Subject: Robot for moving about in ordinary buildings

Hello,

Our university laboratory studies how robots get about in offices, schools and homes. Wheeled machines stop at the first stair, and tracked ones are clumsy in a corridor. We'd like you to design a mobile robot that combines legs, tracks and wheels, so that we can compare ways of moving on one machine. We need two a year.

On level floors it should do at least 0.8 m/s, drive ahead or sideways, and turn on the spot. It must climb and descend stairs of 35 degrees (175 mm risers, 250 mm treads), and stay put on them if power fails. It should also raise its body by at least 250 mm to look over furniture.

It carries 10 kg of our instruments on top, which bolt down with M4 screws on a 19 mm grid, and a pan-tilt camera. Our software runs on a PC/104 computer, and our supplies are 24 V. We want an hour of driving on level floors per charge, and a battery change that leaves the bodywork on.

Stowed for driving ahead, it must pass a door 800 mm wide, and be no longer than 800 mm and no taller than 600 mm. We have planned on 63.5 kg without instruments. Two people will lift it into a van. It works indoors, in the dry. An emergency stop must cut all motor power, and power may only return by a deliberate act.

This is a premium research machine: function comes before price. A small prototype machine shop will build it, though, so there is no money for moulds or dies, and one fitter assembles each robot by hand.

Could you send us a proposal?

Kind regards

---

**What the robot must bear**

I add up estimated masses first: body 28.8 kg, and at each corner 5.3 kg of bracket and motors, 3.9 kg of leg and 1.7 kg of wheel. That is 28.8 + 4 x 10.9 = 72.4 kg, over the 63.5 kg asked. I size on my own figure: with 10 kg of instruments, 82.4 kg or 808 N.

- Standing evenly: 202 N on each corner.
- Half the robot on one leg's tip: 404 N.
- Stairs: 808 N x sin 35° = 464 N along the slope.
- Lifting: 72.4 kg between two handles, 355 N each.

**1. Four legs, each also a wheel and a track**

Stair nosings lie 305 mm apart. Two long tracks within 800 mm, with 200 mm end wheels, have 600 mm of flat run. That is under two pitches, so at moments one nosing carries everything. They also can't drive sideways.

I put a steered leg at each corner of a 394 mm square. A belt runs round each leg, from a driven wheel to a small tip wheel. Leg up, it is a wheel; leg flat, a track; leg down, a foot.

**2. A leg of 324 mm between axes**

Laid down, the belt has 321 mm of straight run, so every leg always has a nosing under it. Pointing down, the leg lifts the body by 324 + 61 - 105 = 280 mm. Pointing up, it reaches 490 mm. The 600 mm limit would allow about 430 mm between axes, but raising the robot would then take 87 N m a leg instead of 65.

**3. The track motor lies inside the wheel**

A 40 x 71 mm motor with a 37 mm reducer, mounted inboard of the hub plate, would reach 108 - 26 = 82 mm past the steering axis. With the wheels steered to turn on the spot, it would hit the battery tray's corner, 71 mm inward. So I use a flat disc motor, 110 mm across, in a fixed drum of 7075 aluminium with a 113 mm bore.

- Four thin-section bearings, 120 x 136 x 8 mm, sit on the drum: two carry the leg, two the wheel.
- The motor gives 0.4 N m at 3,600 rpm. Through 40:1 that is about 15 N m at 90 rpm: 0.99 m/s on the tyre, 0.93 m/s on the belt.
- Both hub motors stay on the steered bracket, so no cable follows the leg and it can turn without end.
- A 6810 bearing on the drive disc's boss holds the leg's outer plate. Belt and floor then pull between bearings instead of on an overhang.

**4. The leg turns on a worm gearmotor and a ring gear**

Rising on four tips takes 202 N x 0.324 m = 65 N m a leg. The gearmotor gives 12 N m; a 17-tooth pinion in a 92-tooth ring makes that 63 N m after losses, and 126 N m at peak for the first moment.

With half the robot on one tip, the leg must hold 404 x 0.324 = 131 N m. The worm locks, so this takes no current. The gearmotor's clutch slips at 28 N m, or 151 N m at the leg. The teeth see 131 / 0.069 = 1,900 N over 10 mm of face, so both gears are hardened steel.

**5. Steering uses the same gearmotor**

A 25:50 spur pair gives 23 N m. Turning a loaded foot on the spot takes 202 N x 0.8 x 0.109 m = 17.6 N m. Travel is 90 degrees to each side of the diagonal, with a hard stop 3 degrees further on.

In bending I size for 404 N on a level leg's tip, 342 mm from the steering axis: 138 N m. In the 25 mm steel shaft with its 16 mm bore that is 138,000 / 1,277 = 108 MPa. The two 6005 bearings, 35 mm apart, each take 3.9 kN of their roughly 6.5 kN static rating.

**6. A toothed belt, tensioned at the tip**

Peak torque puts about 300 N on the belt. A smooth belt at 300 N a strand and friction of 0.3 would carry about 280 N, and less on dust. So the belt is T10 with steel cords, 48 mm wide, with 114 teeth on a 62-tooth wheel. Acetal rails back both straight runs. The tip wheel sits in a fork that a jack screw pushes out. The fork runs in 12 mm to slip the endless belt on.

**7. A closed frame over two battery drawers**

An 8 mm chassis plate closes each steering housing to a box. Side plates and bulkheads join the housings above it. Two 24 V, 13 Ah packs lie low in drawers; each pack's socket leaves a fixed plug as its drawer slides out, so no lead follows.

**8. Loss of power means hold**

Stop button, key or flat packs open the contactor. The worms lock legs and steering, and spring brakes hold 0.5 x 40 = 20 N m a wheel. A relay keeps motor power off until the reset button is pressed.

**9. One cable loop at each corner**

Three leads cross the steering joint. They hang between two clips in a 170 mm loop near the steering axis, out of the wheel's way. Only this loop flexes.

**Making, at two robots a year**

- Plates, panels, tray and drawers: laser-cut, the last two also folded. Bearing seats and slots are finished on the mill.
- Steering housings, steering arms and deck: milled from solid, 6061-T6.
- Drum, hubs, wheels and shafts: turned; paired bearing seats are cut in one chucking, so they line up.
- Driving wheel: hobbed, then topped to the T10 form. The tyre's flange is a separate ring so that the hob can run out.
- Bodywork: sintered PA12, filled and painted, without moulds.
- Rails, runners and guides: milled acetal.
- Bought: motors, reducers, bearings, belts, packs, computer, camera, contactor and switches, and the loading ramp and step-up converter that go with each robot, neither of them in the model yet.

**Assembly and service**

1. Screw posts and four steering units to the chassis plate, then fit the electronics.
2. Build the upper frame on the bench, lower it on, and screw and dowel it to the housings.
3. Fit pack plugs, tray and drawers.
4. Build each leg module on the bench. Fit the belt before the outer plate, tension it, then clamp the fork.
5. Push each module's shaft up through its bearings; add gear, nut and cap.
6. Lay the cables and close the loop clips at mid steering.
7. Fit panels, deck, shells and camera.

To change a pack, set the wheels straight ahead, take out four screws and slide the drawer out. Two long screws then release the pack from its drawer.

**Check against the brief**

- Speed 0.8 m/s: met by calculation, 0.93 m/s on the belt.
- Ahead, sideways, on the spot: met. An upright leg steers only 60 degrees to each side of the diagonal; beyond that it must lean away from the body, so some slanting courses need more width.
- Stairs: to be tested. If the lower two tracks do all the work, each needs 464 x 0.0987 / 2 = 23 N m, over the 15 N m rating but under the 30 N m peak. That is (23 / 15)² = 2.4 times the rated heat; how long the motors bear it must be worked out before release. The belts also need a grip of tan 35° = 0.70 on the nosings, which isn't shown; if they slip in a trial, the tread must be deeper. Going down, the 100 W braking resistor allows 100 / 464 = 0.2 m/s, which the controllers must keep to.
- Holding on stairs: missed. Four brakes hold 80 N m against 46, but two alone hold only 40. Each brake must go up to 1 N m, so that two hold 2 x 1 x 40 = 80 N m; it will be larger, and its room behind the motor, where only 3 mm are free, has to be worked out.
- Rise of 250 mm: met by calculation, 280 mm; the first moment needs more than the gearmotors' rated torque.
- Payload: met by calculation; the 10 kg is in every load above except lifting. On a 30 mm strip of the deck's 5 mm skin, 98 N midway across 176 mm gives 4,300 / 125 = 34 MPa, of 240. The deck has M4 threads at 19 mm, but the camera covers the middle of the grid.
- Computer and camera: met, a PC/104 stack, and a camera that pans 100° and tilts 25° each way.
- Stowed size: met, 704 mm wide, 604 mm long and 490 mm high, or 518 mm with the camera tilted up.
- Mass 63.5 kg: missed by about 9 kg on my estimate. Saving that much would take smaller motors and packs, at the cost of stairs and driving time: can the laboratory accept 72.4 kg?
- One hour: to be tested. The packs hold 624 Wh; four track motors at full rating would draw 768 W, level driving much less.
- Battery change: met.
- 24 V supplies: met by calculation. The charger needs 30 V at the panel's socket, 6 V more than the laboratory's supplies give, so a step-up converter, 24 V in and 30 V 6 A out, goes with each robot and plugs in between. For the charger's 4.3 A it gives 129 W and, at 90% efficiency, draws 6 A at 24 V. The motor switch must be off while it charges; nothing in the circuit forces that yet, so a relay on the socket's 30 V must be added to keep the contactor open.
- Emergency stop: met in the circuit, to be tested before first use. The contactor cuts the twelve drive motors. On the logic supply the camera's two small servo motors would stay live, so the camera's 12 V runs through a further contact of the reset relay; a stop blanks the picture too.
- Lifting: met for strength by calculation. 355 N bends the 18 mm handle bar at 26 MPa, of 240, and its two arms, drawn out, at about 87 MPa, of 205. But 36 kg a person misses the 25 kg usually advised. Will the laboratory accept a folding aluminium ramp instead, on which the robot drives into the van on its tracks? It is 2.4 m long, 800 mm clear and gritted. Up to a van floor 700 mm high it slopes 17°, which asks a friction of 0.31; rubber on dry grit gives about twice that. With instruments the pull is 808 N x sin 17° = 236 N, so even two tracks alone need only 236 x 0.0987 / 2 = 11.6 N m each, and two brakes hold it there.
- Cost: not costed.

Weak spots:

- The hub plates hang to 20 mm above the floor beside the wheels; can the laboratory keep its floors clear of anything higher?
- The 8 mm tyre stands only 1.25 mm proud of the belt, and will probably flatten until the belt shares the load; its rubber has to be chosen by a trial under 202 N.
- All motors at peak would draw 152 A through two 50 A pack fuses, so the controller staggers them and holds their sum to 80 A.
- Only the bearings are sealed, which is enough for dry rooms.

The model below still has the 0.5 N m brakes. I won't release it until the brakes and the other open points are settled and the laboratory has answered on the mass, the ramp and its floors.

design.py (build123d, millimetres) builds the pieces and their assembly, and ends with product, the parts list, where each made piece names the folder of its shop programs. Its other words: bodies: what moves as one, the first standing still; joins: how the copies of a body hold; joints: a tree, each at 0 in the pose drawn; stops: copies that meet at the end of a range; couples: gears, screws, belts and cables; followers: pushed along until they touch; cables: drawn only; order: each copy with the way it comes from, and how far; show: about six seconds of the product at work; carries: the load of its use; yearly: how many are made in a year; spec: the ratings, loads, sizes and flows of such a product; drives: what moves each axis; tools: tool points with their payload. Part 1 of 4:

FILE: design.py
"""A mobile robot on four steered legs, each of which is also a wheel and a track."""
import math
from collections import defaultdict, namedtuple

from build123d import *


# ---------------------------------------------------------------- main sizes
PIVOT = 197                 # steering axes, in x and in y
AXLE_Z = 105                # wheel axis above the floor: the tyre's radius
LEG_MID = 107               # steering axis to the leg's middle plane
LEG_SPAN = 324              # wheel axis to tip axis
BELT_PITCH, CORD_RISE = 10, 0.925           # T10 to ISO 17396: pitch, and the cords' height over the land between the teeth
BELT_TEETH, WHEEL_TEETH = 114, 62
WHEEL_R, TIP_R = BELT_PITCH * WHEEL_TEETH / (2 * math.pi) - CORD_RISE, 55.25            # where the belt's land lies
STEER_HALF = 90             # steering to each side of the diagonal
# name, x side, y side, diagonal, heading of the wheel axis, lean of the leg
CORNERS = [("front right", 1, -1, -45, -89, 21), ("rear right", 1, 1, 45, 28, 18),
           ("rear left", -1, 1, 135, 101, 35), ("front left", -1, -1, 225, 221, 18)]

# ---------------------------------------------------------------- threads and holes
PITCH = {3: 0.5, 4: 0.7, 5: 0.8, 6: 1.0, 8: 1.25}
CLEARANCE = {3: 3.4, 4: 4.5, 5: 5.5, 6: 6.6, 8: 9.0}
TAP_DRILL = {3: 2.5, 4: 3.3, 5: 4.2, 6: 5.0, 8: 6.8}
SINK = 2.24                 # countersunk head, in diameters (ISO 10642)
KEY_DEEP = {5: 3, 6: 3.5}   # keyway in a shaft (DIN 6885)
DRILL_POINT = 0.3           # length of a drill's point, in diameters
TIGHT = 0.02                # a bearing's outer ring in its seat (N7), a dowel in its undersize reamed hole
EDGE = 0.5                  # lead-in chamfer of shafts and bores
EDGE_BREAK = 0.3            # cut edges that a hand meets: chassis plate, deck, battery tray and drawers
UP, DOWN = (0, 0, 1), (0, 0, -1)
RIGHT, LEFT, BACK, FRONT = (1, 0, 0), (-1, 0, 0), (0, 1, 0), (0, -1, 0)
Drilling = namedtuple("Drilling", "at along d depth tap tap_depth sink reamed blind", defaults=(0, 0, 0, False, False))


def plain(points, along, d, depth, reamed=False, blind=False):
    return [Drilling(p, along, d, depth, reamed=reamed, blind=blind) for p in points]


def clear(points, along, size, depth, sunk=False):
    return [Drilling(p, along, CLEARANCE[size], depth, sink=SINK * size * sunk) for p in points]


def tapped(points, along, size, depth, through=False):
    """A blind hole is drilled three pitches deeper than its thread."""
    return [Drilling(p, along, TAP_DRILL[size], depth + (0 if through else 3 * PITCH[size]), size, depth, blind=not through) for p in points]


def level(points, z):
    return [(x, y, z) for x, y in points]


def pair(x, y):
    return [(-x, y), (x, y)]


def four(x, y, about=(0, 0)):
    return [(about[0] + i * x, about[1] + j * y) for j in (-1, 1) for i in (-1, 1)]


def polar(r, angle):
    return r * math.cos(math.radians(angle)), r * math.sin(math.radians(angle))


def ring(r, count, start=0):
    return [polar(r, start + 360 * k / count) for k in range(count)]


def at_corners(points):
    """Points of one corner (x outward along its diagonal) in the chassis, for all four."""
    return [tuple(Vector(sx * PIVOT, sy * PIVOT) + Vector(p).rotate(Axis.Z, turn))[:2] for _, sx, sy, turn, *_ in CORNERS for p in points]


# ---------------------------------------------------------------- bought drives
GM_BOX, GM_CASE, GM_WORM, GM_WORM_D = 56, 34, 25, 22                        # gearmotor: wheel case across and deep, worm centres, worm barrel
GM_MOTOR_D, GM_MOTOR_AT, GM_STAGE, GM_LENGTH = 40, (15, -21), (24, 33), 104 # a spur stage of 3.5:1 leads from the motor to the worm of 50:1
GM_PILOT, GM_PILOT_L, GM_BOLT, GM_SHOULDER = 35, 7, 16.5, 8                 # the pilot holds the output bearing close behind the pinion
GM_HOLLOW, GM_BORE, GM_WALL, GM_REAR_HOLE = 22, 14, (-30, -25), 10          # hollow output: outside, bore H7, its end wall, and the way to the screw there
GM_ENCODER = (30, 8)                                                        # absolute, on the output shaft
SHANK_END, SHANK_PLAY = GM_WALL[1] + 1, 0.01
SHANK = (GM_BORE - SHANK_PLAY, SHANK_END, GM_SHOULDER)
PINION_KEY, PINION_KEY_L, PINION_KEY_Z = 5, 28, (SHANK_END + GM_SHOULDER) / 2       # DIN 6885 A 5 x 5
DISC_D, DISC_L, DISC_PILOT, DISC_BOLTS = 110, 33, 58, ring(38, 4, 45)       # disc-armature motor
DISC_SPIGOT, SPIGOT_L, BRAKE_D, BRAKE_L, ENCODER_L = 30, 3, 56, 13, 7       # the reducer centres on the front spigot; brake and encoder sit on the back
REDUCER_D, REDUCER_L, REDUCER_BOLTS, OUTPUT_BOLTS = 62, 37, ring(36, 4), ring(15, 4)
DRIVE_RATIO, MOTOR_FLAT = 40, 3                                             # the motor's 8 mm shaft has a flat so far from its axis

# ---------------------------------------------------------------- steering unit: x outward, z from the floor
PLATE_Z, PLATE_T = 199, 8
PLATE_TOP = PLATE_Z + PLATE_T
BARREL, BARREL_CORNER, HOUSING_HALF, HOUSING_TOP, HOUSING_TAIL, SHELF_T = 54, 3, 41, 256, 86, 6
HOUSING_WALL, HOUSING_FLARE, HOUSING_FILLET = 4, 15, 8                      # behind the barrel the housing is a channel, which the plate closes to a box
SPIGOT_D, SPIGOT_Z, PIVOT_TOP = 52, 199, 246
PIVOT_BEARING = (25, 47, 12)                                                # 6005
HOUSING_BORE = 42
HOUSING_BOLTS = ring(31, 4, 45)
STEER_MODULE, STEER_TEETH, STEER_PINION_TEETH = 1.5, 50, 25
STEER_CENTRES = STEER_MODULE * (STEER_TEETH + STEER_PINION_TEETH) / 2
GEAR_Z, GEAR_FACE, GEAR_TOP, GEAR_HUB, GEAR_SEAT, GEAR_DISH = 258, 11, 265, 31, 20, 64
GEAR_KEY, GEAR_KEY_L = 6, 16                                                # DIN 6885 A 6 x 6
STOP_R, STOP_PIN, STOP_SLOT, STOP_DEEP, STOP_OVER = 30, 6, 6.4, 5, 3        # hard stop, STOP_OVER degrees past the limit switches
STOP_ANGLE, STOP_PIN_L, STOP_PIN_SEAT, DOWEL, MAGNET = 45, 18, 12, (5, 16), (6, 8)
CAP_BOLTS = [(-78, -30), (-78, 30)]
ARM_TOP, ARM_T, ARM_HALF, ARM_TAIL, FOOT_T, FOOT_Z = 181, 14, 32, 46, 16, 154
FLANGE_D, FLANGE_T, FLANGE_BOLTS, FLANGE_PILOT = 51, 8, ring(20.5, 4, 45), 20
PILOT_DEEP = 5
FLANGE_DOWEL = [(-20.5, 0)]
LIMIT_R, SENSOR = 37, (16, 7, 5)
LIMIT_BOLTS = [(-3, -LIMIT_R + 1), (-3, LIMIT_R - 1)]
PLUG_WAY = 13                                                               # passes an XT30 or XH plug, 11.5 over its corners
LIMIT_WAY, LIMIT_LEADS = (-36.5, 28), [(0, -2), (0, 2)]
SHAFT_TOP, LOCK_NUT_H = 275, 9.6
SHAFT_OUT = [(FLANGE_PILOT - 0.03, ARM_TOP - 4, ARM_TOP), (FLANGE_D, ARM_TOP, ARM_TOP + FLANGE_T), (31, ARM_TOP + FLANGE_T, SPIGOT_Z),
             (PIVOT_BEARING[0], SPIGOT_Z, PIVOT_TOP - 0.5), (GEAR_SEAT - 0.02, PIVOT_TOP - 0.5, GEAR_TOP - 1.5),
             (18.4, GEAR_TOP - 1.5, GEAR_TOP + 0.5), (20, GEAR_TOP + 0.5, SHAFT_TOP)]      # M20 x 1 for a self-locking shaft nut
GEAR_KEY_Z, SHAFT_IN = 254.5, [(10, ARM_TOP - 4, SHAFT_TOP)]
SHAFT_HOLLOW = plain([(0, 0, ARM_TOP - 4)], UP, 16, 60, blind=True)
PIVOT_GAP = (SPIGOT_Z + PIVOT_BEARING[2], PIVOT_TOP - PIVOT_BEARING[2])
PIVOT_SPACER_OUT, PIVOT_SPACER_IN = [(30, *PIVOT_GAP)], [(PIVOT_BEARING[0] + 0.1, *PIVOT_GAP)]
STEER_GEAR_OUT = [(GEAR_HUB, PIVOT_TOP, GEAR_Z), (STEER_MODULE * (STEER_TEETH + 2), GEAR_Z, GEAR_Z + GEAR_FACE)]
STEER_GEAR_IN = [(GEAR_SEAT, PIVOT_TOP, GEAR_TOP), (GEAR_DISH, GEAR_TOP, GEAR_Z + GEAR_FACE)]
STEER_PINION_OUT = [SHANK, (STEER_MODULE * (STEER_PINION_TEETH + 2), GM_SHOULDER, GM_SHOULDER + GEAR_FACE)]
STEER_PINION_DISH = (25, GM_SHOULDER + 5, GM_SHOULDER + GEAR_FACE)
CAP_R, CAP_HEM, CAP_TOP, CAP_TAIL, CAP_SKIRT, CAP_EDGE, WALL = 45, 206, 279, 91, 72, 6, 2.5

# ---------------------------------------------------------------- hub: z along the wheel axis from the steering axis, y up
HUB_IN, HUB_OUT, HUB_R, HUB_FLAT, HUB_CORNER = 26, 34, 78, 70, 5.5          # the flats pass the battery drawers at the steering stops
FOOT_BOLTS = four(22, 7.5, about=(0, 62.5))
DRUM_BOLTS = [polar(56, a + turn) for turn in (0, 180) for a in (-25, 0, 25)]
DRUM_DOWELS = [polar(56, 48), polar(56, 132)]
LEG_MODULE, RING_TEETH, LEG_PINION_TEETH = 1.5, 92, 17
LEG_CENTRES = LEG_MODULE * (RING_TEETH - LEG_PINION_TEETH) / 2
LEG_PINION_AT = (0, -LEG_CENTRES)
HUB_VENTS, HUB_VENT_D, HUB_WINDOW = [(32, -9), (32, 13)], 14, ((-21, -2), (42, 40))     # air for the track motor
HUB_BOARD, HUB_BOARD_AT, HUB_BOARD_HOLES, BOARD_T, POST_L = (36, 56), (32, 3), [(14, 11), (14, -24), (-14, 0)], 1.6, 10
HUB_PLUGS = {"link": (1, 25), "leg encoder": (2, -16), "track encoder": (1, 15), "brake": (-7, -23)}
HUB_CABLE_HOLE, HUB_LEADS = ((10, 30), 20), {"track": (5, (10, 35.5)), "track encoder": (2.5, (7, 25)), "brake": (2.5, (11.5, 24))}
TIE_POST, TIE_POST_L = [(31, 34)], 30
CLIP_POST, CLIP_POST_L = [(9.5, -8)], 50                                    # holds the service loop's clip behind the leg's gearmotor, near the steering axis
SPACER_POSTS = {3: (5.5, 5, 6), 4: (7, 8, 10)}                              # by thread: across flats, stud, depth of the female thread
THIN_BEARING = (120, 136, 8)
HUB_BEARINGS = (57, 73, 87, 117)                                            # two under the leg, two under the wheel
HUB_SEAT = THIN_BEARING[1] - 2 * TIGHT
DRUM_THREAD, DRUM_WAY = (120, 1.5), (10.5, 37.5)                            # the track motor's lead passes the web with its plug on
DRUM_WEB, DRUM_FLOOR, DRUM_END, NUT_Z, PINION_POCKET = 54, 60, 131, 125, (34, 55)     # the pocket leaves 2 of the bearing's shoulder
DRUM_OUT = [(125, HUB_OUT, HUB_BEARINGS[0]), (120, HUB_BEARINGS[0], NUT_Z - 2.5), (117.6, NUT_Z - 2.5, NUT_Z + 0.5), (120, NUT_Z + 0.5, DRUM_END)]   # M120 x 1.5
DRUM_IN = [(100, HUB_OUT, DRUM_WEB), (DISC_PILOT, DRUM_WEB, DRUM_FLOOR), (113, DRUM_FLOOR, DRUM_END)]
# outside and bore of the spacers through which the drum nut clamps all four inner rings
LEG_SPACER, DRUM_SPACER, WHEEL_SPACER = [[[(d, a + THIN_BEARING[2], b)] for d in (125, 120.1)] for a, b in zip(HUB_BEARINGS, HUB_BEARINGS[1:])]
NUT_OUT, NUT_IN, NUT_PINS = [(125, NUT_Z, NUT_Z + 1), (134, NUT_Z + 1, DRUM_END)], [(120, NUT_Z, DRUM_END)], ring(63.5, 4)
RING_Z, RING_FACE, RING_BACK, RING_D, RING_PILOT, RING_BOLT_R = 42, 53, 55, 164, 144, 76.5
RING_BOLTS = ring(RING_BOLT_R, 12, 15)
RING_SCALLOPS, RING_SCALLOP_D = ring(99.5, 12), 48
RING_TIP_D, RING_ROOT_D = LEG_MODULE * (RING_TEETH - 1.6), LEG_MODULE * (RING_TEETH + 2.5)
RING_OUT, RING_IN = [(RING_D, RING_Z, RING_BACK)], [(RING_TIP_D, RING_Z, RING_FACE), (RING_PILOT, RING_FACE, RING_BACK)]
PINION_SHORT = 1                                                            # the pinion ends this far inside the ring's teeth and runs clear of the leg hub
PINION_FACE = (RING_Z - HUB_IN - 1, RING_FACE - HUB_IN - PINION_SHORT)
LEG_PINION_OUT = [SHANK, (21, GM_SHOULDER, PINION_FACE[0]), (LEG_MODULE * (LEG_PINION_TEETH + 2), *PINION_FACE)]       # case-hardened, in a hardened ring
LEG_HUB_D = 145
LEG_HUB_OUT = [(RING_PILOT - 0.04, RING_FACE + 0.3, RING_BACK), (RING_D, RING_BACK, 67), (LEG_HUB_D - 0.04, 67, 81)]
LEG_HUB_IN = [(HUB_SEAT, RING_FACE + 0.3, 65), (131, 65, 73), (HUB_SEAT, 73, 81)]

# ---------------------------------------------------------------- wheel and belt
BELT_W, BELT_T, BELT_MID, TREAD_DEEP, TREAD_ROWS, DIAMOND = 48, 6, LEG_MID + 2, 2, 100, (9, 19)
# the belt is driven by its teeth: 30 N m is 300 N on them, of 1,900 N that twelve in mesh bear; its steel cords don't stretch
BELT_TOOTH, TOOTH_H = (5.3, 3.5), 2.5                                       # T10: width at land and crest, height
WHEEL_MODULE, WHEEL_SHIFT, WHEEL_THINNING = 3, 1.6, 0.9                     # so hobbed and then topped, the teeth leave the T10 gap, 6.5 wide and 3.7 deep
RIB_W, RIB_H, GROOVE_W, GROOVE_DEEP = 8, 5, 8.4, 5.3                        # guide rib in the leg's middle plane, from the land
WHEEL_Z, WHEEL_WEB, WHEEL_END, TYRE_Z, TYRE_T = 74, 83, 134, 76, 8
TYRE_SEAT, TYRE_FLANGE = 188, 202                                           # the seat lies under the teeth's roots and the flange is a ring of its own, so that the hob runs out
WHEEL_IN = [(182, WHEEL_Z, WHEEL_WEB), (HUB_SEAT, WHEEL_WEB, 95), (131, 95, 117), (HUB_SEAT, 117, WHEEL_END)]
SPOKES, SPOKE_R, KIDNEY_W, KIDNEY_ARC = 6, 81, 19, 39
# a boss on the drive disc carries the leg's outer plate, so that the belt and the floor pull between two bearings
OUTER_BEARING, OUTER_BEARING_Z, CIRCLIP = (50, 65, 7), 140.5, (48.8, 53.4, 1.5)     # 6810; flat snap ring SW 50: groove, outside, thickness
DISC_FACE, CIRCLIP_Z, BOSS_END = WHEEL_END + 5, OUTER_BEARING_Z + OUTER_BEARING[2], 151.5
DRIVE_DISC_OUT = [(HUB_SEAT - 0.06, WHEEL_END - 2, WHEEL_END), (178, WHEEL_END, DISC_FACE), (54, DISC_FACE, OUTER_BEARING_Z), (OUTER_BEARING[0], OUTER_BEARING_Z, CIRCLIP_Z),
                  (CIRCLIP[0], CIRCLIP_Z, CIRCLIP_Z + CIRCLIP[2] + 0.15), (OUTER_BEARING[0], CIRCLIP_Z + CIRCLIP[2] + 0.15, BOSS_END)]
DRIVE_DISC_IN = [(16, WHEEL_END - 2, DISC_FACE), (41, DISC_FACE, BOSS_END)]
DISC_WINDOWS, DISC_WINDOW_D = ring(50, SPOKES), 40
DISC_SCALLOPS, DISC_SCALLOP_D = ring(130, SPOKES, 180 / SPOKES), 120        # between the rim's screws
SHIM_D, SHIM_T = 42, 0.5                                                    # cut from 0.2 to 0.8 sheet to suit, to set the end float of the reducer's carrier


def grooved(r, z0, z1, middle, sunk=0):
    """Steps of a belt seat that lies so far under the belt's land, with the groove for the guide rib."""
    near, far = middle - GROOVE_W / 2, middle + GROOVE_W / 2
    return [(2 * (r - sunk), z0, near), (2 * (r - GROOVE_DEEP), near, far), (2 * (r - sunk), far, z1)]


WHEEL_OUT = [(TYRE_SEAT, WHEEL_Z, TYRE_Z + TYRE_T), *grooved(WHEEL_R, TYRE_Z + TYRE_T, WHEEL_END, LEG_MID)]

# ---------------------------------------------------------------- leg: y toward the tip, z from its middle plane
TAPER = math.degrees(math.asin((WHEEL_R - TIP_R) / LEG_SPAN))
STRAND = LEG_SPAN * math.cos(math.radians(TAPER))
FRAME_IN, FRAME_T, FRAME_R, FRAME_END, FRAME_INSET = 35, 5, 97, 245, 12.5
FRAME_OUT = FRAME_IN + FRAME_T
RAIL_FACE, RAIL_BACK, RAIL_HALF, RAIL_WAIST = TOOTH_H + 0.5, 25, 27, 222    # insets from the belt's land; places along it
RAIL_RAMP, RAIL_RAMP_DEEP = 30, 2.5                                         # leads the belt's teeth onto each end
RAIL_FROM, RAIL_TO, RAIL_MITRE, RAIL_BOLT_INSET, RAIL_BOLTS_AT = 73, 273, 45, 19, (100, 205)
RAIL_POCKET, RAIL_POCKET_DEEP = (176, 40), 16                               # in its back
OUTER_SEAT, OUTER_WINDOWS, OUTER_SPOKES, OUTER_SPOKE_W = OUTER_BEARING[1] - TIGHT / 2, (41, 84), 6, 12
JACK_Y, JACK_BAR, JACK_BOLTS = 166, (35, 12), pair(12, 166)
FRAME_WINDOWS, FRAME_WINDOW = pair(27, 204), (24, 48)                       # beside the fork's slots
FORK_Y, FORK_BLOCK, FORK_TRAVEL = 210, (16, 50), (-12, 6)                   # run in, the belt's teeth and rib clear the wheels
# a tenon on each end of the fork block goes through a cheek and slides in a milled slot of the frame plate: their flanks take the tip's moment
TENON, TENON_END, TENON_PLAY = (10, 44), FRAME_OUT - 0.5, 0.08
FORK_BOLTS = [(0, FORK_Y + side * (TENON[1] - TENON[0]) / 2) for side in (-1, 1)]
FORK_CLAMP, FORK_HOLLOW = (20, 46, 2), 25                                   # the screws clamp through a steel plate that bridges the slot
CHEEK_IN, CHEEK_T, CHEEK_HALF, NECK_BOLTS = 31, 4, 30, pair(22, 256)
CHEEK_WINDOW = (278, 58, 22)                                                # middle, length and width
TIP_BEARING, TIP_HALF, TIP_WEB, TIP_SPOKES, TIP_KIDNEY = (12, 28, 8), 27, 11, 4, (33, 28, 31)   # 6001; windows: radius, width, arc
TIP_SEAT = TIP_BEARING[1] - TIGHT / 2
TIP_RIM_Z = BELT_MID - LEG_MID - BELT_W / 2 - 0.5                           # the crests of the belt's teeth run on the plain tip wheel, beside its bright rim
TIP_OUT = [(2 * TIP_R, -TIP_HALF, TIP_RIM_Z), *grooved(TIP_R, TIP_RIM_Z, TIP_HALF, 0, TOOTH_H)]
TIP_IN = [(100, -TIP_HALF, -TIP_WEB), (TIP_SEAT, -TIP_WEB, -3), (24, -3, 3), (TIP_SEAT, 3, TIP_WEB), (100, TIP_WEB, TIP_HALF)]
AXLE_END = CHEEK_IN - 0.3                                                   # short of the cheek, so that the screw clamps sleeve and inner rings
AXLE_OUT = [(16, -CHEEK_IN, -TIP_WEB), (TIP_BEARING[0], -TIP_WEB, AXLE_END)]
SLEEVE_OUT, SLEEVE_IN = [(16, TIP_WEB, CHEEK_IN)], [(12.1, TIP_WEB, CHEEK_IN)]
TIP_SPACER_OUT, TIP_SPACER_IN = [(16, -3, 3)], [(12.1, -3, 3)]
COVER_R, COVER_INSET, COVER_FACE, COVER_EDGE, COVER_END, COVER_SCOOP = 100, 9, 48, 5, 286, (331, 66)
COVER_BLEND = 60                                                            # between the disc and the taper
OUTER_SKIRT, INNER_SKIRT, RING_FACE_S, RING_OPEN = 28, 34, 54, 85
COVER_BOLTS, BOSS_FLOOR, POCKET_D = pair(38, 152) + pair(42, -82), 3, 8.5
SPLIT_BOLTS = pair(90, 18)                                                  # beside the inner cover's split
TIP_CAP_R, TIP_CAP_FACE, NECK_HALF, NECK_Y, NECK_TOP, SEAM = 57, 44, 41, 247, 41, (0.8, 0.4)


def strand(inset, along, side=1):
    """A point beside the belt's straight run: inset from its inner face, along it from the wheel."""
    spot = Vector(polar(WHEEL_R - inset, TAPER)) + Vector(polar(along, 90 + TAPER))
    return side * spot.X, spot.Y


RAIL_BOLTS = [strand(RAIL_BOLT_INSET, t, side) for side in (1, -1) for t in RAIL_BOLTS_AT]

# ---------------------------------------------------------------- chassis
CORE_HALF, NOSE_HALF, WING_HALF, ARM_R = (135, 158), (98, 176), (200, 73), HOUSING_HALF # chassis plate
EAR_SEAT = 80                                                                           # a square under the ears of each steering housing
PLATE_WINDOWS = [((0, 132), (94, 38)), ((0, 60), (70, 76)), ((-8, -70), (94, 82)), ((70, -55), (22, 64)), ((-66, 55), (24, 64)),
                 ((119, 0), (26, 130)), ((-112, 0), (16, 130)), ((164, 0), (40, 44)), ((-160, 0), (44, 44))]
ARM_WINDOWS, ARM_WINDOW_D = [(-60, 0), (-120, 0)], 40                                   # under each steering motor, along the diagonal
HARNESS_HOLES, HARNESS_D, HARNESS_LEADS = four(152, 53), 20, ring(4.2, 3)
CLIP_BORE, CLIP_D, CLIP_W, CLIP_FOOT, CLIP_REACH = 10.8, 16, 12, 1, 15                  # rubber-lined P-clip, as squeezed round three 5 mm leads; its reach is from screw to leads
CLIP_LEADS, CLIP_SPACER = ring(2.9, 3), (10, 8)                                         # the spacer keeps the service loop off the tray's wall and fender
SIDE_X, SIDE_T, SIDE_END, SIDE_SHOULDER = 94, 8, 172, 318
SIDE_IN, SIDE_OUT = SIDE_X - SIDE_T / 2, SIDE_X + SIDE_T / 2
SIDE_ARCH, SIDE_FEET, SIDE_TOP_BOLT = (50, 150, 251), (-160, -38, 38, 160), 165
# each steering housing is screwed and dowelled to the end of a side plate, and a bulkhead joins the two side plates there: the legs hang on a closed frame
PAD_FROM, PAD_BOLT_Y, PAD_BOLTS_Z, PAD_DOWEL_Z, PAD_DOWEL, PAD_EDGE, EAR_BOLT = 153, 166.5, (228, 250), 239, (6, 16), 1, (104.5, 165.5)
BULKHEAD_Y, BULKHEAD_TOP, BULKHEAD_ARCH, BULKHEAD_FEET = PAD_FROM + SIDE_T / 2, 258, (106, 31), (-80, -60, 60, 80)
CROSS_Y, CROSS_BAR, CROSS_HALF = 95, 12, 116
DECK_HALF, DECK_Z, DECK_TOP, DECK_SKIN, DECK_RIM, DECK_BOLT_Y = (100, 148), 340, 357, 5, (12, 4), 140
DECK_PITCH, DECK_GRID, DECK_POCKET_R = 19, (9, 13), 9
DECK_WAY = 28                                                                           # under the camera's sockets; their plugs pass it
TRAY_Z, TRAY_T, TRAY_BEND = 84, 1.5, 2
TRAY_BOLT_HOLE, TRAY_SLOTS, TRAY_SLOT, TRAY_SLOT_PITCH, TRAY_SLOT_Z = 6, 7, (16, 4), 24, 103
FIN_L, FIN_Z, FIN_ANGLE = 18, 92, 58                                                    # the fenders stand 2 clear of the hubs at the steering stops
POST, POST_Z, FRONT_BOLT_X, FRONT_BOLTS_Z, WALL_BOLTS_Z = (20, 15), 88, 120, (100, 178), (112, 166)
POST_X, POST_Y = CORE_HALF[0] - TRAY_T - POST[0] / 2, CORE_HALF[1] - TRAY_T - POST[1] / 2
DRAWER_Z, DRAWER_HALF, DRAWER_BACK, DRAWER_TRAVEL = TRAY_Z + TRAY_T, 100, 12, 150
PACK, PACK_Y, PACK_BAR, PACK_BOLT_X = (165, 132, 92), 82, (182, 25, 12), 82              # twenty cells of size F each
PACK_SOCKET, PACK_MOUTH, STANDOFF, STANDOFF_HOLE = (30, 12, 20), (24, 8, 14), (7.1, 20), 7.1
PACK_Z = DRAWER_Z + TRAY_T
PACK_TOP = PACK_Z + PACK[2]
PACK_PLUG_X, PACK_PLUG_Y, PLUG_BOLT_X, PLUG_FLANGE, PLUG_WINDOW = 30, -7, 23, 3, (30, 14)       # hangs under the chassis plate; its leads rise through a window
PLUG_POLE, PLUG_PIN = 8, (4, 6)                                                         # plus and minus beside its middle; their pins, which stand out of its nose
PLUG_AXIS_Z, PLUG_NOSE = PACK_TOP - PACK_SOCKET[2] / 2, PACK_Y - PACK[1] / 2 - PACK_SOCKET[1] + PACK_MOUTH[1] - 0.5
RUNNER, RUNNER_X, RUNNER_PLAY, STUD = (15, 300, 5), 96, 0.3, (3, 12)                    # its lip holds the drawer's edge down
RUNNER_STUDS = [(105.5, y) for y in (-140, -45, 45, 140)]
STUD_POINTS = [(side * x, y) for side in (1, -1) for x, y in RUNNER_STUDS]
DRAWER_LEAD_IN, DRAWER_WINDOW, HAND_SLOT, HAND_SLOT_Z = (3, 12), (120, 90, 15), (80, 20), 180       # the window lies under the pack, the slot under the end cover
PC, PC_AT = (96, 90, 62), (0, 58)
PC_HOLES = [(-42.87, -40), (-42.87, 40), (42.87, -37.47), (42.87, 36.2)]                # PC/104 mounting holes
PC_BOLTS = [(PC_AT[0] + x, PC_AT[1] + y) for x, y in PC_HOLES]
POWER_BOARD, POWER_AT, POWER_HOLES = (124, 112), (-8, -70), four(57, 51) + pair(57, 6) + [(-16, 51), (13, -51)]
POWER_TERMINALS = {"front plus": (-45, 47), "front minus": (-29, 47), "rear minus": (-3, 47), "rear plus": (13, 47), "to contactor": (45, 13), "from contactor": (45, -4)}
POWER_PLUGS = {"external": (33, 48), "charger": (47.5, 49.5), "computer": (-57, 30), "coil": (57, 22), "converter": (-57, -6), "right bus": (57, -26), "left bus": (-57, -30),
               "rear left": (-14, -36), "front left": (4, -36), "front right": (22, -36), "rear right": (40, -36), "resistor": (-31, -23),
               "switches": (-39, -51), "lamps": (-16, -51), "gauge": (28, -51), "stop": (45.25, -51)}
LEG_BOARD, LEG_BOARD_AT, LEG_BOARD_HOLES = (128, 76), (70, 289), four(59, 33) + [(0, -33), (0, 33)]
LEG_PLUGS = {"steering": (-46, -32), "leg": (-18, -32), "track": (27, -32), "supply": (44.5, -31),
             "limit 1": (-49, 32), "encoder": (-36, 32), "hub": (-16.8, 32), "limit 2": (10, 32), "bus in": (25.5, 32), "bus out": (44.5, 32)}
# bought boxes on the chassis plate: centre, turn, size, and half the spacing of their two screws
BOXES = {"Contactor": ((160, 0), 0, (46, 52, 40), 33), "Converter": ((-160, 0), 0, (58, 54, 24), 33), "Pitch gauge": ((70, 46), 0, (24, 32, 16), 22),
         "Charger": ((0, 135), 90, (48, 100, 26), 57), "Braking resistor": ((0, -144), 90, (27, 66, 24), 40)}
BOX_FRAMES = {name: Location((*centre, PLATE_TOP), (0, 0, turn)) for name, (centre, turn, _, _) in BOXES.items()}
BOX_BOLTS = [tuple((BOX_FRAMES[name] * Pos(0, side * bolt)).position)[:2] for name, (*_, bolt) in BOXES.items() for side in (-1, 1)]

# ---------------------------------------------------------------- handles, panels, bodywork
GRIP_AT, GRIP_D, BAR_D, HANDLE_SLOPE = (267, 326), 32, 18, 18
HANDLE_IN, HANDLE_T, HANDLE_W, HANDLE_L, HANDLE_TRAVEL = 84.5, 5, 18, 188, 36
HANDLE_WINDOW, HANDLE_EYE = (24, 72, 6), 22                                             # places along the arm are from the grip
# each arm runs in an acetal guide on the side plate; a screw in a slot stops it, and a ball plunger holds it out and in
GUIDE_AT, GUIDE, GUIDE_PLAY, GUIDE_BOLTS = 146, (88, 38, 10), 0.15, four(34, 14)
HANDLE_STOP, HANDLE_SLOT, DETENT, DETENT_D = 120, 5.4, 176, 3.5
PLUNGER, BALL_D, BALL_STROKE = (8, 16), 4.5, 1.5
PANEL, PANEL_T, PANEL_AT, PANEL_SLOPE, PANEL_BOLTS = (198, 58), 2, (177, 330.5), 14, four(92, 22.5)
KEY_AT, TOGGLE_AT, BUTTON_AT, ROCKER_AT, SOCKET_AT = (-51, 7), (-27, 5), (-7, 5), (20, 4), (56, 4)
LAMPS, SOCKET_BOLTS = [(-54, -20), (-28, -20), (17, -20), (52, -20)], four(13.5, 13.5, about=(56, 4))
USB_AT, SERIAL_AT, JACKS = [(42, 4), (14, 4)], (-15, 2), [(-38 - 15 * k, 2) for k in range(3)]
SERIAL, SERIAL_SHELL, SERIAL_FLANGE, SERIAL_PITCH = (22.2, 13), (19.3, 10.7), (30.8, 12.5, 1), 25     # D-sub size E to IEC 60807-3: front-mount cut-out, rear shell, flange, holes
LOCK_THREAD, LOCK_HEX, LOCK_HOLE = (2.84, 0.635), 4.8, 3.1                              # 4-40 UNC screw locks
END_HALF, END_BACK, END_LEDGE, END_FOOT, END_FLOOR_BOLTS, ARM_OPENING = 99, 174, (219, 300), 212, pair(50, 168), (12, 24)
SHELL_IN, SHELL_LIP, SHELL_CREST, SHELL_WAIST, SHELL_HEM, SHELL_WALL = 101, 354, (118, 382), 275, (200, 222), 3
SHELL_ROWS = [(0, 232, 384), (60, 231, 383), (120, 224, 380), (183, 206, 369), (228, 182, 354)]     # y, widest x, crown z
SHELL_FULL, SHELL_TUCK = 2.6, 22
SHELL_END = [(198, 185), (208, 222), (216, 265), (217, 305), (204, 340), (184, 366), (158, 392)]    # y, z of the end facet beside the deck
SHELL_SWEEP = [(85, -1), (125, 2), (165, 12), (205, 34), (245, 68)]                                 # x, and how far the facet has fallen back
SHELL_BOLT_X, SHELL_POCKET_D, SHELL_POCKET_Z, SHELL_LUGS = 109, 14, 358, [(191, -55), (191, 55)]
SHELL_NOTCH, SHELL_CHEEK_Z = 18, 308
SHELL_RIM_Z = 347                                                           # beside the deck the slope ends in a rim of full wall
SHELL_NEST, COVER_NEST = Rot(0, 0, 39), Rot(0, 0, 35)                      # long covers lie aslant in the printer's chamber
STOP_AT, STOP_SEAT, ANTENNA_AT = (128, -123), 376, (108, 134)
MUSHROOM_D, STOP_RECESS, STOP_STROKE, STOP_BEZEL = 40, 44, 5, (29, 7)
CAMERA_AT, CAMERA_LUGS = (-8, 6), [(-3 * DECK_PITCH, -3 * DECK_PITCH), (-3 * DECK_PITCH, 4 * DECK_PITCH), (4 * DECK_PITCH, 0)]
CAMERA_BASE, CAMERA_TILT_Z, CAMERA_LENS_Z = (66, 73, 43), 78, 17            # half width, pan axis to back, height
CAMERA_NOSE, CAMERA_ROWS = (75, 15), [(0, 0), (1, 18), (3, 33), (5.5, 40), (11, 43)]     # pan axis to the round front and to where it ends; inset and height
CAMERA_SEAM, CAMERA_OVAL, CAMERA_PLATE = -40, (-34, 13, 18), (60, 5, 38)    # head's joint and the recess on top; half width, foot and top of the port plate
CAMERA_PLINTH, CAMERA_FLOOR, CAMERA_SWEEP, TURRET_R = 5, 31, (5, 52), 56     # joint of the base's foot; its top sweeps down to the turret's floor between these places
CAMERA_LAMPS, CAMERA_LAMP = [(62, -7), (62, 7)], (2.5, 6)
CAMERA_OPENINGS = [((-19, 33), (9, 3)), ((11, 33), (9, 3)), ((20, 29), (2, 2)), ((38, 31), (14, 10))]      # in the port plate: two slide switches, reset, network socket
# the camera's supply, and its video and pan-tilt line, plug into a well in its underside, over the deck's cable way: place, grip and barrel of each plug
CAMERA_WELL, CAMERA_PLUGS, PLUG_GRIP, PLUG_BARREL = 12, {"Camera power plug": (-7.5, 10, 5.5), "Camera signal plug": (6, 13, 9)}, 24, 8
TIE_BASE_AT, TIE_BASE = (-59, -72), (13, 13, 3)
CAMERA_HEAD = [(-56, 42, -10, 37), (-40, 43, -18, 38), (-12, 43, -25, 38), (14, 43, -25, 35), (34, 38, -20, 30), (47, 29, -14, 24), (55, 17, -10, 16), (58, 7, -7, 9)]


def in_corner(x, y, side=1):
    """A point of the chassis as the rear right steering unit sees it, or its mirror image about the diagonal."""
    spot = Vector(x - PIVOT, y - PIVOT).rotate(Axis.Z, -45)
    return spot.X, side * spot.Y


def on_handle(along):
    """y, z of a point on the rear handle's arm."""
    dy, dz = polar(along, HANDLE_SLOPE)
    return GRIP_AT[0] - dy, GRIP_AT[1] - dz


def on_guide(along, across):
    """y, z of a point on the rear handle's guide."""
    return tuple(Vector(on_handle(GUIDE_AT + along)) + Vector(polar(across, HANDLE_SLOPE + 90)))[:2]


PANEL_PLANE = Location((0, *PANEL_AT), (-PANEL_SLOPE, 0, 0)) * Rot(0, 0, 180)     # rear panel's underside; y up its slope
LEG_BOARD_BOLTS = [(side * LEG_BOARD_AT[0] + y, LEG_BOARD_AT[1] + z) for side in (-1, 1) for y, z in LEG_BOARD_HOLES]
POWER_BOLTS = [(POWER_AT[0] + x, POWER_AT[1] + y) for x, y in POWER_HOLES]
HUB_BOARD_BOLTS = [(HUB_BOARD_AT[0] - x, HUB_BOARD_AT[1] + y) for x, y in HUB_BOARD_HOLES]
DECK_POINTS = [((i - DECK_GRID[0] // 2) * DECK_PITCH, (j - DECK_GRID[1] // 2) * DECK_PITCH) for j in range(DECK_GRID[1]) for i in range(DECK_GRID[0])]

# ---------------------------------------------------------------- drilled holes, piece by piece
SIDE_FOOT_POINTS = [(x, y) for x in (-SIDE_X, SIDE_X) for y in SIDE_FEET]
LUG_POINTS = [(side * x, y) for side in (1, -1) for x, y in SHELL_LUGS]
END_FLOOR_POINTS = [(x, side * y) for side in (1, -1) for x, y in END_FLOOR_BOLTS]
BULKHEAD_POINTS = [(x, y) for y in (-BULKHEAD_Y, BULKHEAD_Y) for x in BULKHEAD_FEET]
FOOT_SINKS = clear(level(SIDE_FOOT_POINTS + BULKHEAD_POINTS, PLATE_Z), UP, 4, PLATE_T, True)        # the drawers pass under them
EAR_BOLTS = [in_corner(*EAR_BOLT, side) for side in (1, -1)]
PLUG_POLES = [(PACK_PLUG_X + x, 0) for x, _ in pair(PLUG_POLE, 0)]
PLUG_BOLTS = [(side * (PACK_PLUG_X + x), side * PACK_PLUG_Y) for side in (1, -1) for x, _ in pair(PLUG_BOLT_X, 0)]
POST_SCREWS = clear(level(four(POST_X, POST_Y), PLATE_TOP), DOWN, 5, PLATE_T, True)
PLATE_HOLES = (clear(level(at_corners(HOUSING_BOLTS), PLATE_TOP), DOWN, 5, PLATE_T) + POST_SCREWS + plain(level(at_corners([LIMIT_WAY]), PLATE_TOP), DOWN, PLUG_WAY, PLATE_T)
               + clear(level(at_corners(EAR_BOLTS), PLATE_Z), UP, 5, PLATE_T, True) + FOOT_SINKS
               + clear(level(LUG_POINTS, PLATE_TOP), DOWN, 4, PLATE_T) + clear(level(PC_BOLTS, PLATE_TOP), DOWN, 3, PLATE_T)
               + tapped(level(END_FLOOR_POINTS + BOX_BOLTS + PLUG_BOLTS, PLATE_TOP), DOWN, 4, PLATE_T, True)
               + tapped(level(POWER_BOLTS + at_corners(LIMIT_BOLTS), PLATE_TOP), DOWN, 3, PLATE_T, True))
# the side plate lies flat: x is the chassis' y, y its z
BULKHEAD_SCREWS = clear(level([p for z in PAD_BOLTS_Z for p in pair(BULKHEAD_Y, z)], SIDE_T), DOWN, 4, SIDE_T, True)
PAD_SCREWS = clear(level([p for z in PAD_BOLTS_Z for p in pair(PAD_BOLT_Y, z)], 0), UP, 5, SIDE_T)
PAD_DOWELS = plain(level(pair(PAD_BOLT_Y, PAD_DOWEL_Z), 0), UP, PAD_DOWEL[0] + TIGHT / 2, SIDE_T, True)      # reamed again with the housing at assembly
SIDE_HOLES = (tapped([(x, PLATE_TOP, SIDE_T / 2) for x in SIDE_FEET], BACK, 4, 14) + BULKHEAD_SCREWS + PAD_SCREWS + PAD_DOWELS
              + tapped([(x, y, SIDE_T / 2) for x, y in pair(DECK_BOLT_Y, DECK_Z) + pair(SIDE_TOP_BOLT, SIDE_SHOULDER) + pair(CROSS_Y, DECK_Z - CROSS_BAR)], FRONT, 4, 10)
              + tapped(level([p for spot in GUIDE_BOLTS for p in pair(*on_guide(*spot))], SIDE_T), DOWN, 4, SIDE_T, True)
              + tapped(level(pair(*on_handle(HANDLE_STOP)), SIDE_T), DOWN, 5, SIDE_T, True) + tapped(level(pair(*on_handle(DETENT)), SIDE_T), DOWN, PLUNGER[0], SIDE_T, True)
              + tapped(level(LEG_BOARD_BOLTS, SIDE_T), DOWN, 3, SIDE_T, True))
BULKHEAD_HOLES = (tapped([(x, PLATE_TOP, SIDE_T / 2) for x in BULKHEAD_FEET], BACK, 4, 14)
                  + [hole for side, inward in ((1, LEFT), (-1, RIGHT)) for hole in tapped([(side * SIDE_IN, z, SIDE_T / 2) for z in PAD_BOLTS_Z], inward, 4, 14)])
CROSS_HOLES = clear(level(pair(SIDE_X, 0), CROSS_BAR / 2), DOWN, 4, CROSS_BAR, True) + tapped(level(pair(SHELL_BOLT_X, 0), CROSS_BAR / 2), DOWN, 4, CROSS_BAR, True)
POST_HOLES = (tapped([(0, 0, PLATE_Z)], DOWN, 5, 14) + tapped([(FRONT_BOLT_X - POST_X, POST[1] / 2, z) for z in FRONT_BOLTS_Z], FRONT, 5, POST[1], True)
              + tapped([(POST[0] / 2, 0, z) for z in WALL_BOLTS_Z], LEFT, 5, 12))
PACK_BAR_HOLES = clear(level(pair(PACK_BOLT_X, 0), PACK_BAR[2]), DOWN, 5, PACK_BAR[2])
RUNNER_HOLES = clear(level(RUNNER_STUDS, DRAWER_Z + RUNNER[2]), DOWN, 3, RUNNER[2])
GUIDE_HOLES = clear(level(GUIDE_BOLTS, GUIDE[2]), DOWN, 4, GUIDE[2])
DETENT_HOLES = plain(level([(DETENT, 0), (DETENT - HANDLE_TRAVEL, 0)], HANDLE_T), DOWN, DETENT_D, HANDLE_T)
DECK_BOLTS = clear(level(four(SIDE_X, DECK_BOLT_Y), DECK_TOP), DOWN, 4, DECK_TOP - DECK_Z, True)
DECK_HOLES = DECK_BOLTS + tapped(level([p for p in DECK_POINTS if any(p)], DECK_TOP), DOWN, 4, DECK_SKIN, True)
SERIAL_BOLTS = [(SERIAL_AT[0] + x, SERIAL_AT[1]) for x, _ in pair(SERIAL_PITCH / 2, 0)]
BAR_HOLES = tapped([(0, 0, HANDLE_IN)], DOWN, 6, 14) + tapped([(0, 0, -HANDLE_IN)], UP, 6, 14)
STEER_MOTOR_BOLTS = clear(level(four(GM_BOLT, GM_BOLT, about=(-STEER_CENTRES, 0)), HOUSING_TOP), DOWN, 4, SHELF_T, True)
HOUSING_TOP_HOLES = (STEER_MOTOR_BOLTS + tapped(level(CAP_BOLTS, HOUSING_TOP), DOWN, 4, SHELF_T, True)
                     + plain([(*polar(STOP_R, STOP_ANGLE), HOUSING_TOP)], DOWN, STOP_PIN - TIGHT, STOP_PIN_SEAT + 1, reamed=True, blind=True))
HOUSING_FOOT_HOLES = tapped(level(HOUSING_BOLTS + EAR_BOLTS, PLATE_TOP), UP, 5, 14)
EAR_HOLES = [hole for side, inward in ((1, (*polar(1, -45), 0)), (-1, (*polar(1, 45), 0)))
             for hole in tapped([(*in_corner(SIDE_OUT, PAD_BOLT_Y, side), z) for z in PAD_BOLTS_Z], inward, 5, 19, True)
             + plain([(*in_corner(SIDE_OUT, PAD_BOLT_Y, side), PAD_DOWEL_Z)], inward, PAD_DOWEL[0] - TIGHT, 10, reamed=True, blind=True)]
FLANGE_SCREWS = clear(level(FLANGE_BOLTS, ARM_TOP + FLANGE_T), DOWN, 5, FLANGE_T)
SHAFT_HOLES = clear(level(FLANGE_BOLTS, ARM_TOP), UP, 5, FLANGE_T) + plain(level(FLANGE_DOWEL, ARM_TOP), UP, 5.1, FLANGE_T)
ARM_TOP_HOLES = (tapped(level(FLANGE_BOLTS, ARM_TOP), DOWN, 5, 13) + plain(level(FLANGE_DOWEL, ARM_TOP), DOWN, DOWEL[0] - TIGHT, ARM_T, True)
                 + plain([(-LIMIT_R, 0, ARM_TOP)], DOWN, MAGNET[0] + 0.1, MAGNET[1], blind=True))
ARM_FOOT_HOLES = tapped([(HUB_IN, u, AXLE_Z + w) for u, w in FOOT_BOLTS], LEFT, 6, 10)
FOOT_SCREWS = clear(level(FOOT_BOLTS, HUB_OUT), DOWN, 6, HUB_OUT - HUB_IN, True)
LEG_MOTOR_BOLTS = clear(level(four(GM_BOLT, GM_BOLT, about=LEG_PINION_AT), HUB_OUT), DOWN, 4, HUB_OUT - HUB_IN, True)
HUB_PLATE_HOLES = (FOOT_SCREWS + LEG_MOTOR_BOLTS + clear(level(DRUM_BOLTS, HUB_OUT), DOWN, 5, HUB_OUT - HUB_IN)
                   + plain(level(DRUM_DOWELS, HUB_OUT), DOWN, DOWEL[0] - TIGHT, HUB_OUT - HUB_IN, True)
                   + tapped(level(HUB_BOARD_BOLTS + TIE_POST, HUB_OUT), DOWN, 3, HUB_OUT - HUB_IN, True)
                   + tapped(level(CLIP_POST, HUB_OUT), DOWN, 4, HUB_OUT - HUB_IN, True))
DISC_SCREWS = clear(level(DISC_BOLTS, DRUM_WEB), UP, 5, DRUM_FLOOR - DRUM_WEB)
DRUM_HOLES = (tapped(level(DRUM_BOLTS, HUB_OUT), UP, 5, 14) + plain(level(DRUM_DOWELS, HUB_OUT), UP, 5.1, 9, blind=True) + DISC_SCREWS
              + plain([(*DRUM_WAY, DRUM_WEB)], UP, PLUG_WAY, DRUM_FLOOR - DRUM_WEB))
SHANK_THREAD = tapped([(0, 0, SHANK_END)], UP, 5, 13)
NUT_HOLES = plain(level(NUT_PINS, DRUM_END), DOWN, 3, 3, blind=True)
RING_SCREWS = clear(level(RING_BOLTS, RING_Z), UP, 4, RING_BACK - RING_Z)

LEG_HUB_HOLES = clear(level(RING_BOLTS, RING_BACK), UP, 4, LEG_MID - FRAME_OUT - RING_BACK)
WHEEL_HOLES = tapped(level(ring(SPOKE_R, SPOKES), WHEEL_END), DOWN, 4, 10)
RIM_SCREWS = clear(level(ring(SPOKE_R, SPOKES), DISC_FACE), DOWN, 4, DISC_FACE - WHEEL_END, True)
OUTPUT_SCREWS = clear(level(OUTPUT_BOLTS, DISC_FACE), DOWN, 5, DISC_FACE - DRIVE_DISC_IN[0][1])
COVER_THREADS = tapped(level(COVER_BOLTS, FRAME_T), DOWN, 4, FRAME_T, True)
RING_THREADS = tapped(level(RING_BOLTS + SPLIT_BOLTS, FRAME_T), DOWN, 4, FRAME_T, True)
NECK_THREADS = tapped(level(NECK_BOLTS, CHEEK_T), DOWN, 4, CHEEK_T, True)


def from_both_sides(points, half, size, depth, through=False):
    return tapped(level(points, half), DOWN, size, depth, through) + tapped(level(points, -half), UP, size, depth, through)


RAIL_HOLES = from_both_sides([(-RAIL_BOLT_INSET, t) for t in RAIL_BOLTS_AT], FRAME_IN, 5, FRAME_IN - RAIL_POCKET[1] / 2, True)
JACK_HOLES = from_both_sides(JACK_BOLTS, FRAME_IN, 5, 13) + tapped([(0, JACK_Y - JACK_BAR[1] / 2, 0)], BACK, 8, JACK_BAR[1], True)
FORK_HOLES = from_both_sides(FORK_BOLTS, TENON_END, 5, 16) + plain([(FORK_BLOCK[0] / 2, FORK_Y, 0)], LEFT, FORK_HOLLOW, FORK_BLOCK[0])
AXLE_HOLES = tapped([(0, 0, AXLE_END)], DOWN, 6, 14) + tapped([(0, 0, -CHEEK_IN)], UP, 6, 14)


# ================================================================ features that many pieces use
BASE = (Align.CENTER, Align.CENTER, Align.MIN)


def rod(d, z0, z1, points=((0, 0),), mode=Mode.ADD):
    with Locations(*level(points, z0)):
        Cylinder(d / 2, z1 - z0, align=BASE, mode=mode)


def bore(d, z0, z1, points=((0, 0),)):
    rod(d, z0, z1, points, Mode.SUBTRACT)


def block(x0, x1, y0, y1, z0, z1, mode=Mode.ADD):
    with Locations((x0, y0, z0)):
        Box(x1 - x0, y1 - y0, z1 - z0, align=Align.MIN, mode=mode)


def drill(holes):
    """Holes, threads and countersinks; equal ones go in as one pattern."""
    kinds = defaultdict(list)
    for hole in holes:
        kinds[hole[2:]].append(Location(Plane(hole.at, z_dir=hole.along)))
    for (d, depth, tap, tap_depth, sink, _, blind), spots in kinds.items():
        with Locations(*spots):
            if tap_depth < depth:
                Cylinder(d / 2, depth, align=BASE, mode=Mode.SUBTRACT)
            if tap:
                Cylinder(tap / 2, tap_depth, align=BASE, mode=Mode.SUBTRACT)
            if sink:
                Cone(sink / 2, d / 2, (sink - d) / 2, align=BASE, mode=Mode.SUBTRACT)
            if blind:
                with Locations((0, 0, depth)):
                    Cone(d / 2, 0, DRILL_POINT * d, align=BASE, mode=Mode.SUBTRACT)


def contour(steps, inside=False, edge=EDGE):
    """Radius and z along steps of (diameter, from, to), with a lead-in on each proud corner; grooves stay sharp."""
    way, points = -1 if inside else 1, []
    groove = [0 < k < len(steps) - 1 and not inside and steps[k - 1][0] > d < steps[k + 1][0] for k, (d, _, _) in enumerate(steps)]
    for k, (d, z0, z1) in enumerate(steps):
        proud = [not 0 <= n < len(steps) or way * (d - steps[n][0]) > 3 * edge and not groove[n] for n in (k - 1, k + 1)]
        points += [(d / 2 - way * edge, z0), (d / 2, z0 + edge)] if proud[0] and edge else [(d / 2, z0)]
        points += [(d / 2, z1 - edge), (d / 2 - way * edge, z1)] if proud[1] and edge else [(d / 2, z1)]
    return points


def half_section(outside, inside=(), edge=EDGE):
    """The sketch that a turned piece is revolved from."""
    core = contour(inside, True, edge) if inside else [(0, outside[0][1]), (0, outside[-1][2])]
    with BuildSketch(Plane.XZ) as sketch:
        Polygon(*contour(outside, False, edge), *core[::-1], align=None)
    return sketch.sketch


def tooth_flank(module, teeth, root, tip, thinning, count):
    """Radius and half angle of an involute tooth of 20 degrees, from root to tip."""
    pitch = module * teeth / 2
    base = pitch * math.cos(math.radians(20))
    involute = lambda r: math.tan(math.acos(base / r)) - math.acos(base / r)
    start = max(root, base)
    radii = [start + (tip - start) * k / (count - 1) for k in range(count)]
    flank = [(r, math.degrees((math.pi * module / 2 - thinning) / (2 * pitch) + involute(pitch) - involute(r))) for r in radii]
    return [(root, flank[0][1])] * (root < base) + flank


def gear_outline(module, teeth, root, tip, thinning, z):
    flank = tooth_flank(module, teeth, root, tip, thinning, 3)
    with BuildSketch(Plane.XY.offset(z)) as sketch:
        with BuildLine():
            for k in range(teeth):
                middle, step = 360 * k / teeth, 360 / teeth
                rising, falling = ([polar(r, middle + side * a) for r, a in flank] for side in (-1, 1))
                for side in (rising, falling):
                    ThreePointArc(*side[-3:])
                    if len(side) > 3:
                        Line(*side[:2])
                Line(rising[-1], falling[-1])
                Line(falling[0], polar(flank[0][0], middle + step - flank[0][1]))
        make_face()
    return sketch.sketch


BACKLASH = 0.1


def keyway_to(d, key):
    """Depth of a DIN 6885 keyway in a hub, from the axis."""
    return d / 2 + {5: 2.3, 6: 2.8}[key]


# ================================================================ chassis
def make_chassis_plate():
    with BuildPart() as part:
        with BuildSketch(Plane.XY.offset(PLATE_Z)) as outline:
            for half in (CORE_HALF, NOSE_HALF, WING_HALF):
                RectangleRounded(2 * half[0], 2 * half[1], 4)
            for turn in (45, -45):
                SlotCenterToCenter(2 * PIVOT * math.sqrt(2), 2 * ARM_R, rotation=turn)
            with Locations(*four(*[NOSE_HALF[1] - EAR_SEAT / 2] * 2)):
                RectangleRounded(EAR_SEAT, EAR_SEAT, 4)
            for centre, size in PLATE_WINDOWS + [((side * PACK_PLUG_X, side * PACK_PLUG_Y), PLUG_WINDOW) for side in (1, -1)]:
                with Locations(centre):
                    RectangleRounded(*size, 6, mode=Mode.SUBTRACT)
            with Locations(*at_corners(ARM_WINDOWS)):
                Circle(ARM_WINDOW_D / 2, mode=Mode.SUBTRACT)
            with Locations(*four(PIVOT, PIVOT)):
                Circle(SPIGOT_D / 2 + 0.15, mode=Mode.SUBTRACT)
            with Locations(*HARNESS_HOLES):
                Circle(HARNESS_D / 2, mode=Mode.SUBTRACT)
        extrude(amount=PLATE_T)
        drill(PLATE_HOLES)
    return part.part


def make_side_plate():
    y0, y1, top = SIDE_ARCH
    with BuildPart() as part:
        with BuildSketch():
            with Locations((0, PLATE_TOP)):
                Rectangle(2 * SIDE_END, SIDE_SHOULDER - PLATE_TOP, align=(Align.CENTER, Align.MIN))
                Rectangle(2 * DECK_HALF[1], DECK_Z - PLATE_TOP, align=(Align.CENTER, Align.MIN))
            with Locations(*pair((y0 + y1) / 2, PLATE_TOP)):        # arches over the steering motors
                RectangleRounded(y1 - y0, 2 * (top - PLATE_TOP), 8, mode=Mode.SUBTRACT)
            with Locations(*pair(CROSS_Y, DECK_Z)):                 # seats of the cross bars
                Rectangle(CROSS_BAR + 0.4, 2 * CROSS_BAR, mode=Mode.SUBTRACT)
            with Locations(*pair(52, LEG_BOARD_AT[1])):             # air behind the leg boards
                RectangleRounded(60, 50, 10, mode=Mode.SUBTRACT)
            with Locations((0, 228)):                               # cable way
                RectangleRounded(54, 30, 10, mode=Mode.SUBTRACT)
        extrude(amount=SIDE_T)
        drill(SIDE_HOLES)
    return part.part


def make_bulkhead():
    """Lies flat, y is the chassis' z. It arches over the charger or the braking resistor."""
    with BuildPart() as part:
        with BuildSketch():
            with Locations((0, PLATE_TOP)):
                Rectangle(2 * SIDE_IN, BULKHEAD_TOP - PLATE_TOP, align=(Align.CENTER, Align.MIN))
                RectangleRounded(BULKHEAD_ARCH[0], 2 * BULKHEAD_ARCH[1], 8, mode=Mode.SUBTRACT)
        extrude(amount=SIDE_T)
        drill(BULKHEAD_HOLES)
    return part.part


def make_cross_bar():
    with BuildPart() as part:
        Box(2 * CROSS_HALF, CROSS_BAR, CROSS_BAR)
        drill(CROSS_HOLES)
    return part.part


def make_post():
    with BuildPart() as part:
        block(-POST[0] / 2, POST[0] / 2, -POST[1] / 2, POST[1] / 2, POST_Z, PLATE_Z)
        drill(POST_HOLES)
    return part.part


TRAY_TOP = PLATE_Z - 0.5
TRAY_FLOOR = (CORE_HALF[0] - TRAY_T - TRAY_BEND, CORE_HALF[1] - TRAY_T - TRAY_BEND)     # flat of the floor
FRONT_HALF, FRONT_Z = TRAY_FLOOR[0] - 2, DRAWER_Z + TRAY_T + TRAY_BEND + 2              # the drawer's front, where it is wider than its floor
FIN_Y = CORE_HALF[1] - 1
TRAY_SLOT_X = [(k - TRAY_SLOTS // 2) * TRAY_SLOT_PITCH for k in range(TRAY_SLOTS)]


def bent_strip(plane, start, heading, flat, angle, leg):
    """Section of tray sheet: a flat, one bend to the left, a leg. start lies on the outer face."""
    turn = lambda p: Vector(start) + Vector(p).rotate(Axis.Z, heading)
    centre, radii = Vector(flat, TRAY_BEND + TRAY_T), (TRAY_BEND + TRAY_T, TRAY_BEND)
    arcs = [[turn(centre + Vector(polar(r, angle * f - 90))) for f in (0, 0.5, 1)] for r in radii]
    reach = Vector(polar(leg, heading + angle))
    with BuildSketch(plane) as sketch:
        with BuildLine():
            for arc in arcs:
                ThreePointArc(*arc)
            Polyline(arcs[0][2], arcs[0][2] + reach, arcs[1][2] + reach, arcs[1][2])
            Polyline(arcs[0][0], turn((0, 0)), turn((0, TRAY_T)), arcs[1][0])
        make_face()
    return sketch.sketch


def cut_edges(sheet):
    """Where the faces of tray sheet meet its cut sides. Round holes stay square, for the clinch studs and the screws' heads."""
    sides = [face for face in sheet.faces() if 2 * face.area < TRAY_T * sum(edge.length for edge in face.edges())]
    edges = [edge for face in sides for edge in face.edges()]
    return [edge for edge in edges if edges.count(edge) == 1 and not edge.is_closed and abs(edge.length - TRAY_T) > 0.001]


def make_battery_tray():
    """A smooth floor for both drawers, and side walls that run out into cable fenders."""
    with BuildPart() as part:
        extrude(bent_strip(Plane.XZ, (0, TRAY_Z), 0, TRAY_FLOOR[0], 90, TRAY_TOP - TRAY_Z - TRAY_T - TRAY_BEND), amount=TRAY_FLOOR[1], dir=BACK)
        fender = Plane((0, 0, FIN_Z), x_dir=RIGHT, z_dir=DOWN)
        extrude(bent_strip(fender, (CORE_HALF[0] - TRAY_T, 0), -90, FIN_Y, FIN_ANGLE, FIN_L), amount=TRAY_TOP - FIN_Z, dir=UP)
        with BuildSketch(Plane.YZ):
            with Locations(*[(POST_Y, z) for z in WALL_BOLTS_Z]):
                Circle(TRAY_BOLT_HOLE / 2)
        extrude(amount=CORE_HALF[0], mode=Mode.SUBTRACT)
        mirror(about=Plane.YZ)
        mirror(about=Plane.XZ)
        bore(STUD[0], TRAY_Z, DRAWER_Z, STUD_POINTS)
        chamfer(cut_edges(part), EDGE_BREAK)
    return part.part


def make_drawer_runner():
    with BuildPart() as part:
        block(RUNNER_X, RUNNER_X + RUNNER[0], -RUNNER[1] / 2, RUNNER[1] / 2, DRAWER_Z, DRAWER_Z + RUNNER[2])
        block(RUNNER_X, DRAWER_HALF + RUNNER_PLAY, -RUNNER[1] / 2, RUNNER[1] / 2, DRAWER_Z, PACK_Z + RUNNER_PLAY, Mode.SUBTRACT)
        drill(RUNNER_HOLES)
    return part.part


def drawer_corners():
    """What is cut off the drawer's inner corners, so that it finds the runners."""
    across, along = DRAWER_LEAD_IN
    return [[(side * DRAWER_HALF, DRAWER_BACK + along), (side * (DRAWER_HALF - across), DRAWER_BACK), (side * DRAWER_HALF, DRAWER_BACK)][::side] for side in (1, -1)]
